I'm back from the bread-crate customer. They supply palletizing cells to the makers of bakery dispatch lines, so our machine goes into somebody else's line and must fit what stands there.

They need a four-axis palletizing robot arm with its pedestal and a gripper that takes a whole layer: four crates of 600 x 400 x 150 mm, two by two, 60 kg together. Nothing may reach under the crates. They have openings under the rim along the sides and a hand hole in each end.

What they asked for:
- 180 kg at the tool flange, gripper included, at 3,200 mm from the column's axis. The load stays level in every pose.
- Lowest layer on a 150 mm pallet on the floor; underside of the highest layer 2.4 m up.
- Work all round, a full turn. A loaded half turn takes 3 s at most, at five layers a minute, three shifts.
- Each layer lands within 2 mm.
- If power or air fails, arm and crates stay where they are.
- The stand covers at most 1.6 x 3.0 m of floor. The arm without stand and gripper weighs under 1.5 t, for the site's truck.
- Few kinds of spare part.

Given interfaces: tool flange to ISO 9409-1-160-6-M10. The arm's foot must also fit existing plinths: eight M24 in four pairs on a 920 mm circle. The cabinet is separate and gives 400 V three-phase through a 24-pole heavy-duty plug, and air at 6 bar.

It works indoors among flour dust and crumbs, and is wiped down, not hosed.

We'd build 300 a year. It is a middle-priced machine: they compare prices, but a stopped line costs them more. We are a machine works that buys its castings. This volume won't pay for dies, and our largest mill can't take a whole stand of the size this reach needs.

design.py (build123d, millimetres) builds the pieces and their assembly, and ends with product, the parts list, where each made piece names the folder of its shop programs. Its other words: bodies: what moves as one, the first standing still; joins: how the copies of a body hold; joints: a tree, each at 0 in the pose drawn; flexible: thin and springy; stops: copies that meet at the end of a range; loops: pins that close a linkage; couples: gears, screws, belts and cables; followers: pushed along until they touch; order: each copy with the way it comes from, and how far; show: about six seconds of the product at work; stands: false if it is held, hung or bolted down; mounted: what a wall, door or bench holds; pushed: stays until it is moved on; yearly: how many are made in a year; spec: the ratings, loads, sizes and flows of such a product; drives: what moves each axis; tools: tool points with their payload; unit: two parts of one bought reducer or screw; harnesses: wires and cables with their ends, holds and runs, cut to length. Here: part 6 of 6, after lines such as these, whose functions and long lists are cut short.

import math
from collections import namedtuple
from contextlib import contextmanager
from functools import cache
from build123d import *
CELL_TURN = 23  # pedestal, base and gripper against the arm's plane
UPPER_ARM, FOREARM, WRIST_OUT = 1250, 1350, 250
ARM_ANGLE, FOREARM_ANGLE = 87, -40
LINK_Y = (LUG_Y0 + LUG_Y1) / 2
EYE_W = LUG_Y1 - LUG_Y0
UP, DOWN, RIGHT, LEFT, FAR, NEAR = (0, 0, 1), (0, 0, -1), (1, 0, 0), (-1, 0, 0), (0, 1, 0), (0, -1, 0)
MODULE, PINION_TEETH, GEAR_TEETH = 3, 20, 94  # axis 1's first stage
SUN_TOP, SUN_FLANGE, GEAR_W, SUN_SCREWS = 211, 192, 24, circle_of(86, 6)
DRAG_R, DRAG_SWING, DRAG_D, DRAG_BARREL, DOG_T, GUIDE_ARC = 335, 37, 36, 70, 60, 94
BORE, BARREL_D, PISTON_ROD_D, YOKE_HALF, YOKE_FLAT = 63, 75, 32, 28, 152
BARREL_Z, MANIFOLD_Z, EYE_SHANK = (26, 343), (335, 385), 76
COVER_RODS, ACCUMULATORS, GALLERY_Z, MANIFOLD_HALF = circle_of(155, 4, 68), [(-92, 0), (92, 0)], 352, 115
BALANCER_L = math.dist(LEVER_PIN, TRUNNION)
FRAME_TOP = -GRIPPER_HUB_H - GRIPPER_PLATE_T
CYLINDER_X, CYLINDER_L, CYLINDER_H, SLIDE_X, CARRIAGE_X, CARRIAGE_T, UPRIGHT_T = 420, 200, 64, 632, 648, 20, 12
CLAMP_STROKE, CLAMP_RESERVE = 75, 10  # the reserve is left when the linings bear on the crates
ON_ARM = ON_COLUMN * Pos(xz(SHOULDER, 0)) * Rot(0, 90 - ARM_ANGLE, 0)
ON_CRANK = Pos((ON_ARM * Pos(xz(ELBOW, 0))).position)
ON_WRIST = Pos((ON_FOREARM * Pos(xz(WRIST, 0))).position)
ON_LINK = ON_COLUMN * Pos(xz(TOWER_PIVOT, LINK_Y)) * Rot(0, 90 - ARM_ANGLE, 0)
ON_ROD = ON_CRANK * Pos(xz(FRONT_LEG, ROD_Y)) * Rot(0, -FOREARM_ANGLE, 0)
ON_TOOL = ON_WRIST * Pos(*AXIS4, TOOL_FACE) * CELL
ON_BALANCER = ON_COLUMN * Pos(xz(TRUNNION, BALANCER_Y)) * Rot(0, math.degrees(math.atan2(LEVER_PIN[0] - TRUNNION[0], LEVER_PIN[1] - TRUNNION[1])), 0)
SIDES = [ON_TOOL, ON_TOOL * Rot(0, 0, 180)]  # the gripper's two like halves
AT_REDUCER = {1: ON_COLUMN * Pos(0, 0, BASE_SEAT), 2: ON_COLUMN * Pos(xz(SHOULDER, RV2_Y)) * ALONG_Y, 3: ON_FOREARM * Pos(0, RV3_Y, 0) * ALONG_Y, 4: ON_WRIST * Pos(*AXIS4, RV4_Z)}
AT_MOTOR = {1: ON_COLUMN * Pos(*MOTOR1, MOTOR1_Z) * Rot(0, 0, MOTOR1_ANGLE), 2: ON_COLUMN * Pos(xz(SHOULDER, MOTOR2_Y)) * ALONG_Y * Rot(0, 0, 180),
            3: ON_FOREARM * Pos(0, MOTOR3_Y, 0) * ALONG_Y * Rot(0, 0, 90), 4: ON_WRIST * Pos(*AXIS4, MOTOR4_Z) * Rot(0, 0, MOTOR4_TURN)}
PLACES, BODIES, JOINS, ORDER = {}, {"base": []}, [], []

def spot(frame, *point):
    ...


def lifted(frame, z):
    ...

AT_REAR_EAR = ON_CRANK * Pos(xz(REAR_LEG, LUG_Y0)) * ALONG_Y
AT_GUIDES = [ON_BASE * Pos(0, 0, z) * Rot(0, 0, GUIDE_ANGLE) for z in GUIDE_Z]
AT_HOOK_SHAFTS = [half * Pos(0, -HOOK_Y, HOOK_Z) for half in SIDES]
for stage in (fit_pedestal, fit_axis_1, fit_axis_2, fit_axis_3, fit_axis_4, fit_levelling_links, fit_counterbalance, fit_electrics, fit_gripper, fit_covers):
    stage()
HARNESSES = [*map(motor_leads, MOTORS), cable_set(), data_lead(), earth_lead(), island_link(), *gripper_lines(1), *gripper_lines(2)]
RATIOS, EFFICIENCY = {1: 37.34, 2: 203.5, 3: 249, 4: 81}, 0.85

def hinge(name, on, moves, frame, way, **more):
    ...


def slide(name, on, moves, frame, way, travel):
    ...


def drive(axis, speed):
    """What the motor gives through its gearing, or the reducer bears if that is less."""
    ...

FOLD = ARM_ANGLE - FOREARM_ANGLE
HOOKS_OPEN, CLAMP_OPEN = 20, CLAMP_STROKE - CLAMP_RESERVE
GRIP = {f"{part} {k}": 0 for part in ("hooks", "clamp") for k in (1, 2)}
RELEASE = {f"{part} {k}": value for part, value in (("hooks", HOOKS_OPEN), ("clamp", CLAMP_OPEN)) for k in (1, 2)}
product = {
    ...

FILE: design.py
    "joints": [
        hinge("axis 1", "base", "column", AT_REDUCER[1], UP, range=[-185, 185]),
        # The controller couples axes 2 and 3: it keeps the forearm between 19 degrees above level and 115 below, and the gripper clear of
        # arm, pedestal and floor. A buffer on the forearm meets the bell crank at 21 above level, whatever axis 2 does.
        hinge("axis 2", "column", "upper arm", ON_ARM, FAR, range=[ARM_ANGLE - 129, ARM_ANGLE], after={"axis 3": -16}),
        hinge("axis 3", "upper arm", "forearm", AT_REDUCER[3], UP, range=[-19 - FOLD, 161 - FOLD]),
        hinge("wrist pivot", "forearm", "wrist", ON_WRIST, FAR),
        hinge("axis 4", "wrist", "flange", AT_REDUCER[4], UP, range=[-350 - CELL_TURN, 350 - CELL_TURN]),
        hinge("crank pivot", "forearm", "bell crank", ON_CRANK * Pos(0, LINK_Y, 0), FAR),
        hinge("link pivot", "column", "rear link", ON_LINK, FAR),
        hinge("rod pivot", "bell crank", "upper rod", ON_ROD, FAR),
        hinge("trunnion", "column", "balancer", ON_BALANCER, FAR),
        slide("piston", "balancer", "piston", ON_BALANCER, UP, [-4, 222]),
        hinge("drag stop", "base", "drag pin", AT_GUIDES[0], UP, range=[-DRAG_SWING, DRAG_SWING]),
        hinge("centre gear", "column", "centre gear", lifted(AT_REDUCER[1], SUN_TOP), UP),
        *[hinge(f"rotor {axis}", body, f"rotor {axis}", AT_MOTOR[axis], UP) for axis, body in ((1, "column"), (2, "column"), (3, "forearm"), (4, "wrist"))],
        *[hinge(f"hooks {k + 1}", "flange", f"hooks {k + 1}", at, LEFT, range=[0, HOOKS_OPEN]) for k, at in enumerate(AT_HOOK_SHAFTS)],
        *[slide(f"clamp {k + 1}", "flange", f"clamp {k + 1}", half * Pos(SLIDE_X, 0, FRAME_TOP + CYLINDER_H / 2), RIGHT, [-CLAMP_RESERVE * k, CLAMP_OPEN]) for k, half in enumerate(SIDES)]],
    "stops": [*[{"joint": "drag stop", "at": s * DRAG_SWING, "between": ["Drag pin-1", "Drag guide-1"]} for s in (-1, 1)],
              {"joint": "clamp 1", "at": 0, "between": ["Datum foot-1", "Cylinder shelf-1"]}],
    "followers": [{"joint": "drag stop", "between": ["Drag pin-1", "Crash damper-1", "Crash damper-2"], "pushed": True}],
    "loops": [{"between": ["rear link", "bell crank"], "at": spot(AT_REAR_EAR, 0, 0, EYE_W / 2), "axis": FAR},
              {"between": ["upper rod", "wrist"], "at": spot(ON_ROD, FOREARM, 0, 0), "axis": FAR},
              {"between": ["piston", "upper arm"], "at": spot(ON_BALANCER, 0, 0, BALANCER_L), "axis": FAR}],
    "couples": [{"follows": "centre gear", "drive": "axis 1", "ratio": RATIOS[1], "between": ["Reducer 1 input-1", "Reducer 1 crankshaft-1"], "unit": True},
                {"follows": "rotor 1", "drive": "centre gear", "ratio": -GEAR_TEETH / PINION_TEETH, "between": ["Pinion-1", "Centre gear-1"]},
                *[{"follows": f"rotor {axis}", "drive": f"axis {axis}", "ratio": sign * RATIOS[axis], "between": [f"Reducer {axis} input-1", f"Reducer {axis} carrier-1"], "unit": True} for axis, sign in ((2, 1), (3, -1), (4, 1))]],
    # With 180 kg at full reach axis 2 bears 8700 N m; the counterbalance leaves its drive 3600 at most in any pose. Axis 3 bears 3300.
    "drives": [drive(1, 105), drive(2, 105), drive(3, 95), drive(4, 300),
               *[{"joint": f"hooks {k}", "by": [f"Hook actuator-{2 * k}", f"Actuator hub-{2 * k}"], "rated": 24, "peak": 24, "speed": 90} for k in (1, 2)],
               *[{"joint": f"clamp {k}", "by": [f"Clamp cylinder-{k}", f"Clamp slide-{k}"], "rated": 165 * bar, "peak": 195 * bar, "speed": 300, "brake": True} for k, bar in ((1, 6), (2, 3))]],
    "tools": [{"on": "Tool flange-1", "at": spot(ON_TOOL), "payload_kg": 180}],
    "harnesses": HARNESSES,
    "order": ORDER,
    "show": [{"move": RELEASE, "seconds": 0.5},
             {"move": {"axis 2": -4, "axis 3": -30}, "seconds": 0.8},
             {"move": {"axis 1": -140, "axis 4": 140}, "seconds": 1.6},
             {"move": {"axis 2": 28, "axis 3": -46}, "seconds": 0.8},
             {"move": GRIP, "seconds": 0.5},
             {"move": {"axis 2": -4, "axis 3": -30}, "seconds": 0.8},
             {"move": {"axis 1": 0, "axis 4": 0}, "seconds": 1.6},
             {"move": {"axis 2": 0, "axis 3": 0}, "seconds": 0.8}],
    "stands": False,
    "mounted": ["Pedestal sole-1", "Pedestal sole-2"],
    "spec": {"grams": (1200 + 750 + 120) * 1000,  # the robot's 1200 kg, and estimates for pedestal and gripper
             "volts": 400,
             "loads": [{"on": "Tool flange-1", "newtons": 1770, "way": DOWN}, {"in": "Barrel-1", "bar": 150}],
             "mates": [["Tool flange-1", "PCD 160"], ["Base-1", "PCD 920"]],
             "flows": [{"of": "oil", "bar": 150, "in": spot(ON_BALANCER, *ACCUMULATORS[0], GALLERY_Z), "out": spot(ON_BALANCER, 0, (BORE + PISTON_ROD_D) / 4, BARREL_Z[1] - 20), "bore": 4}]},
}
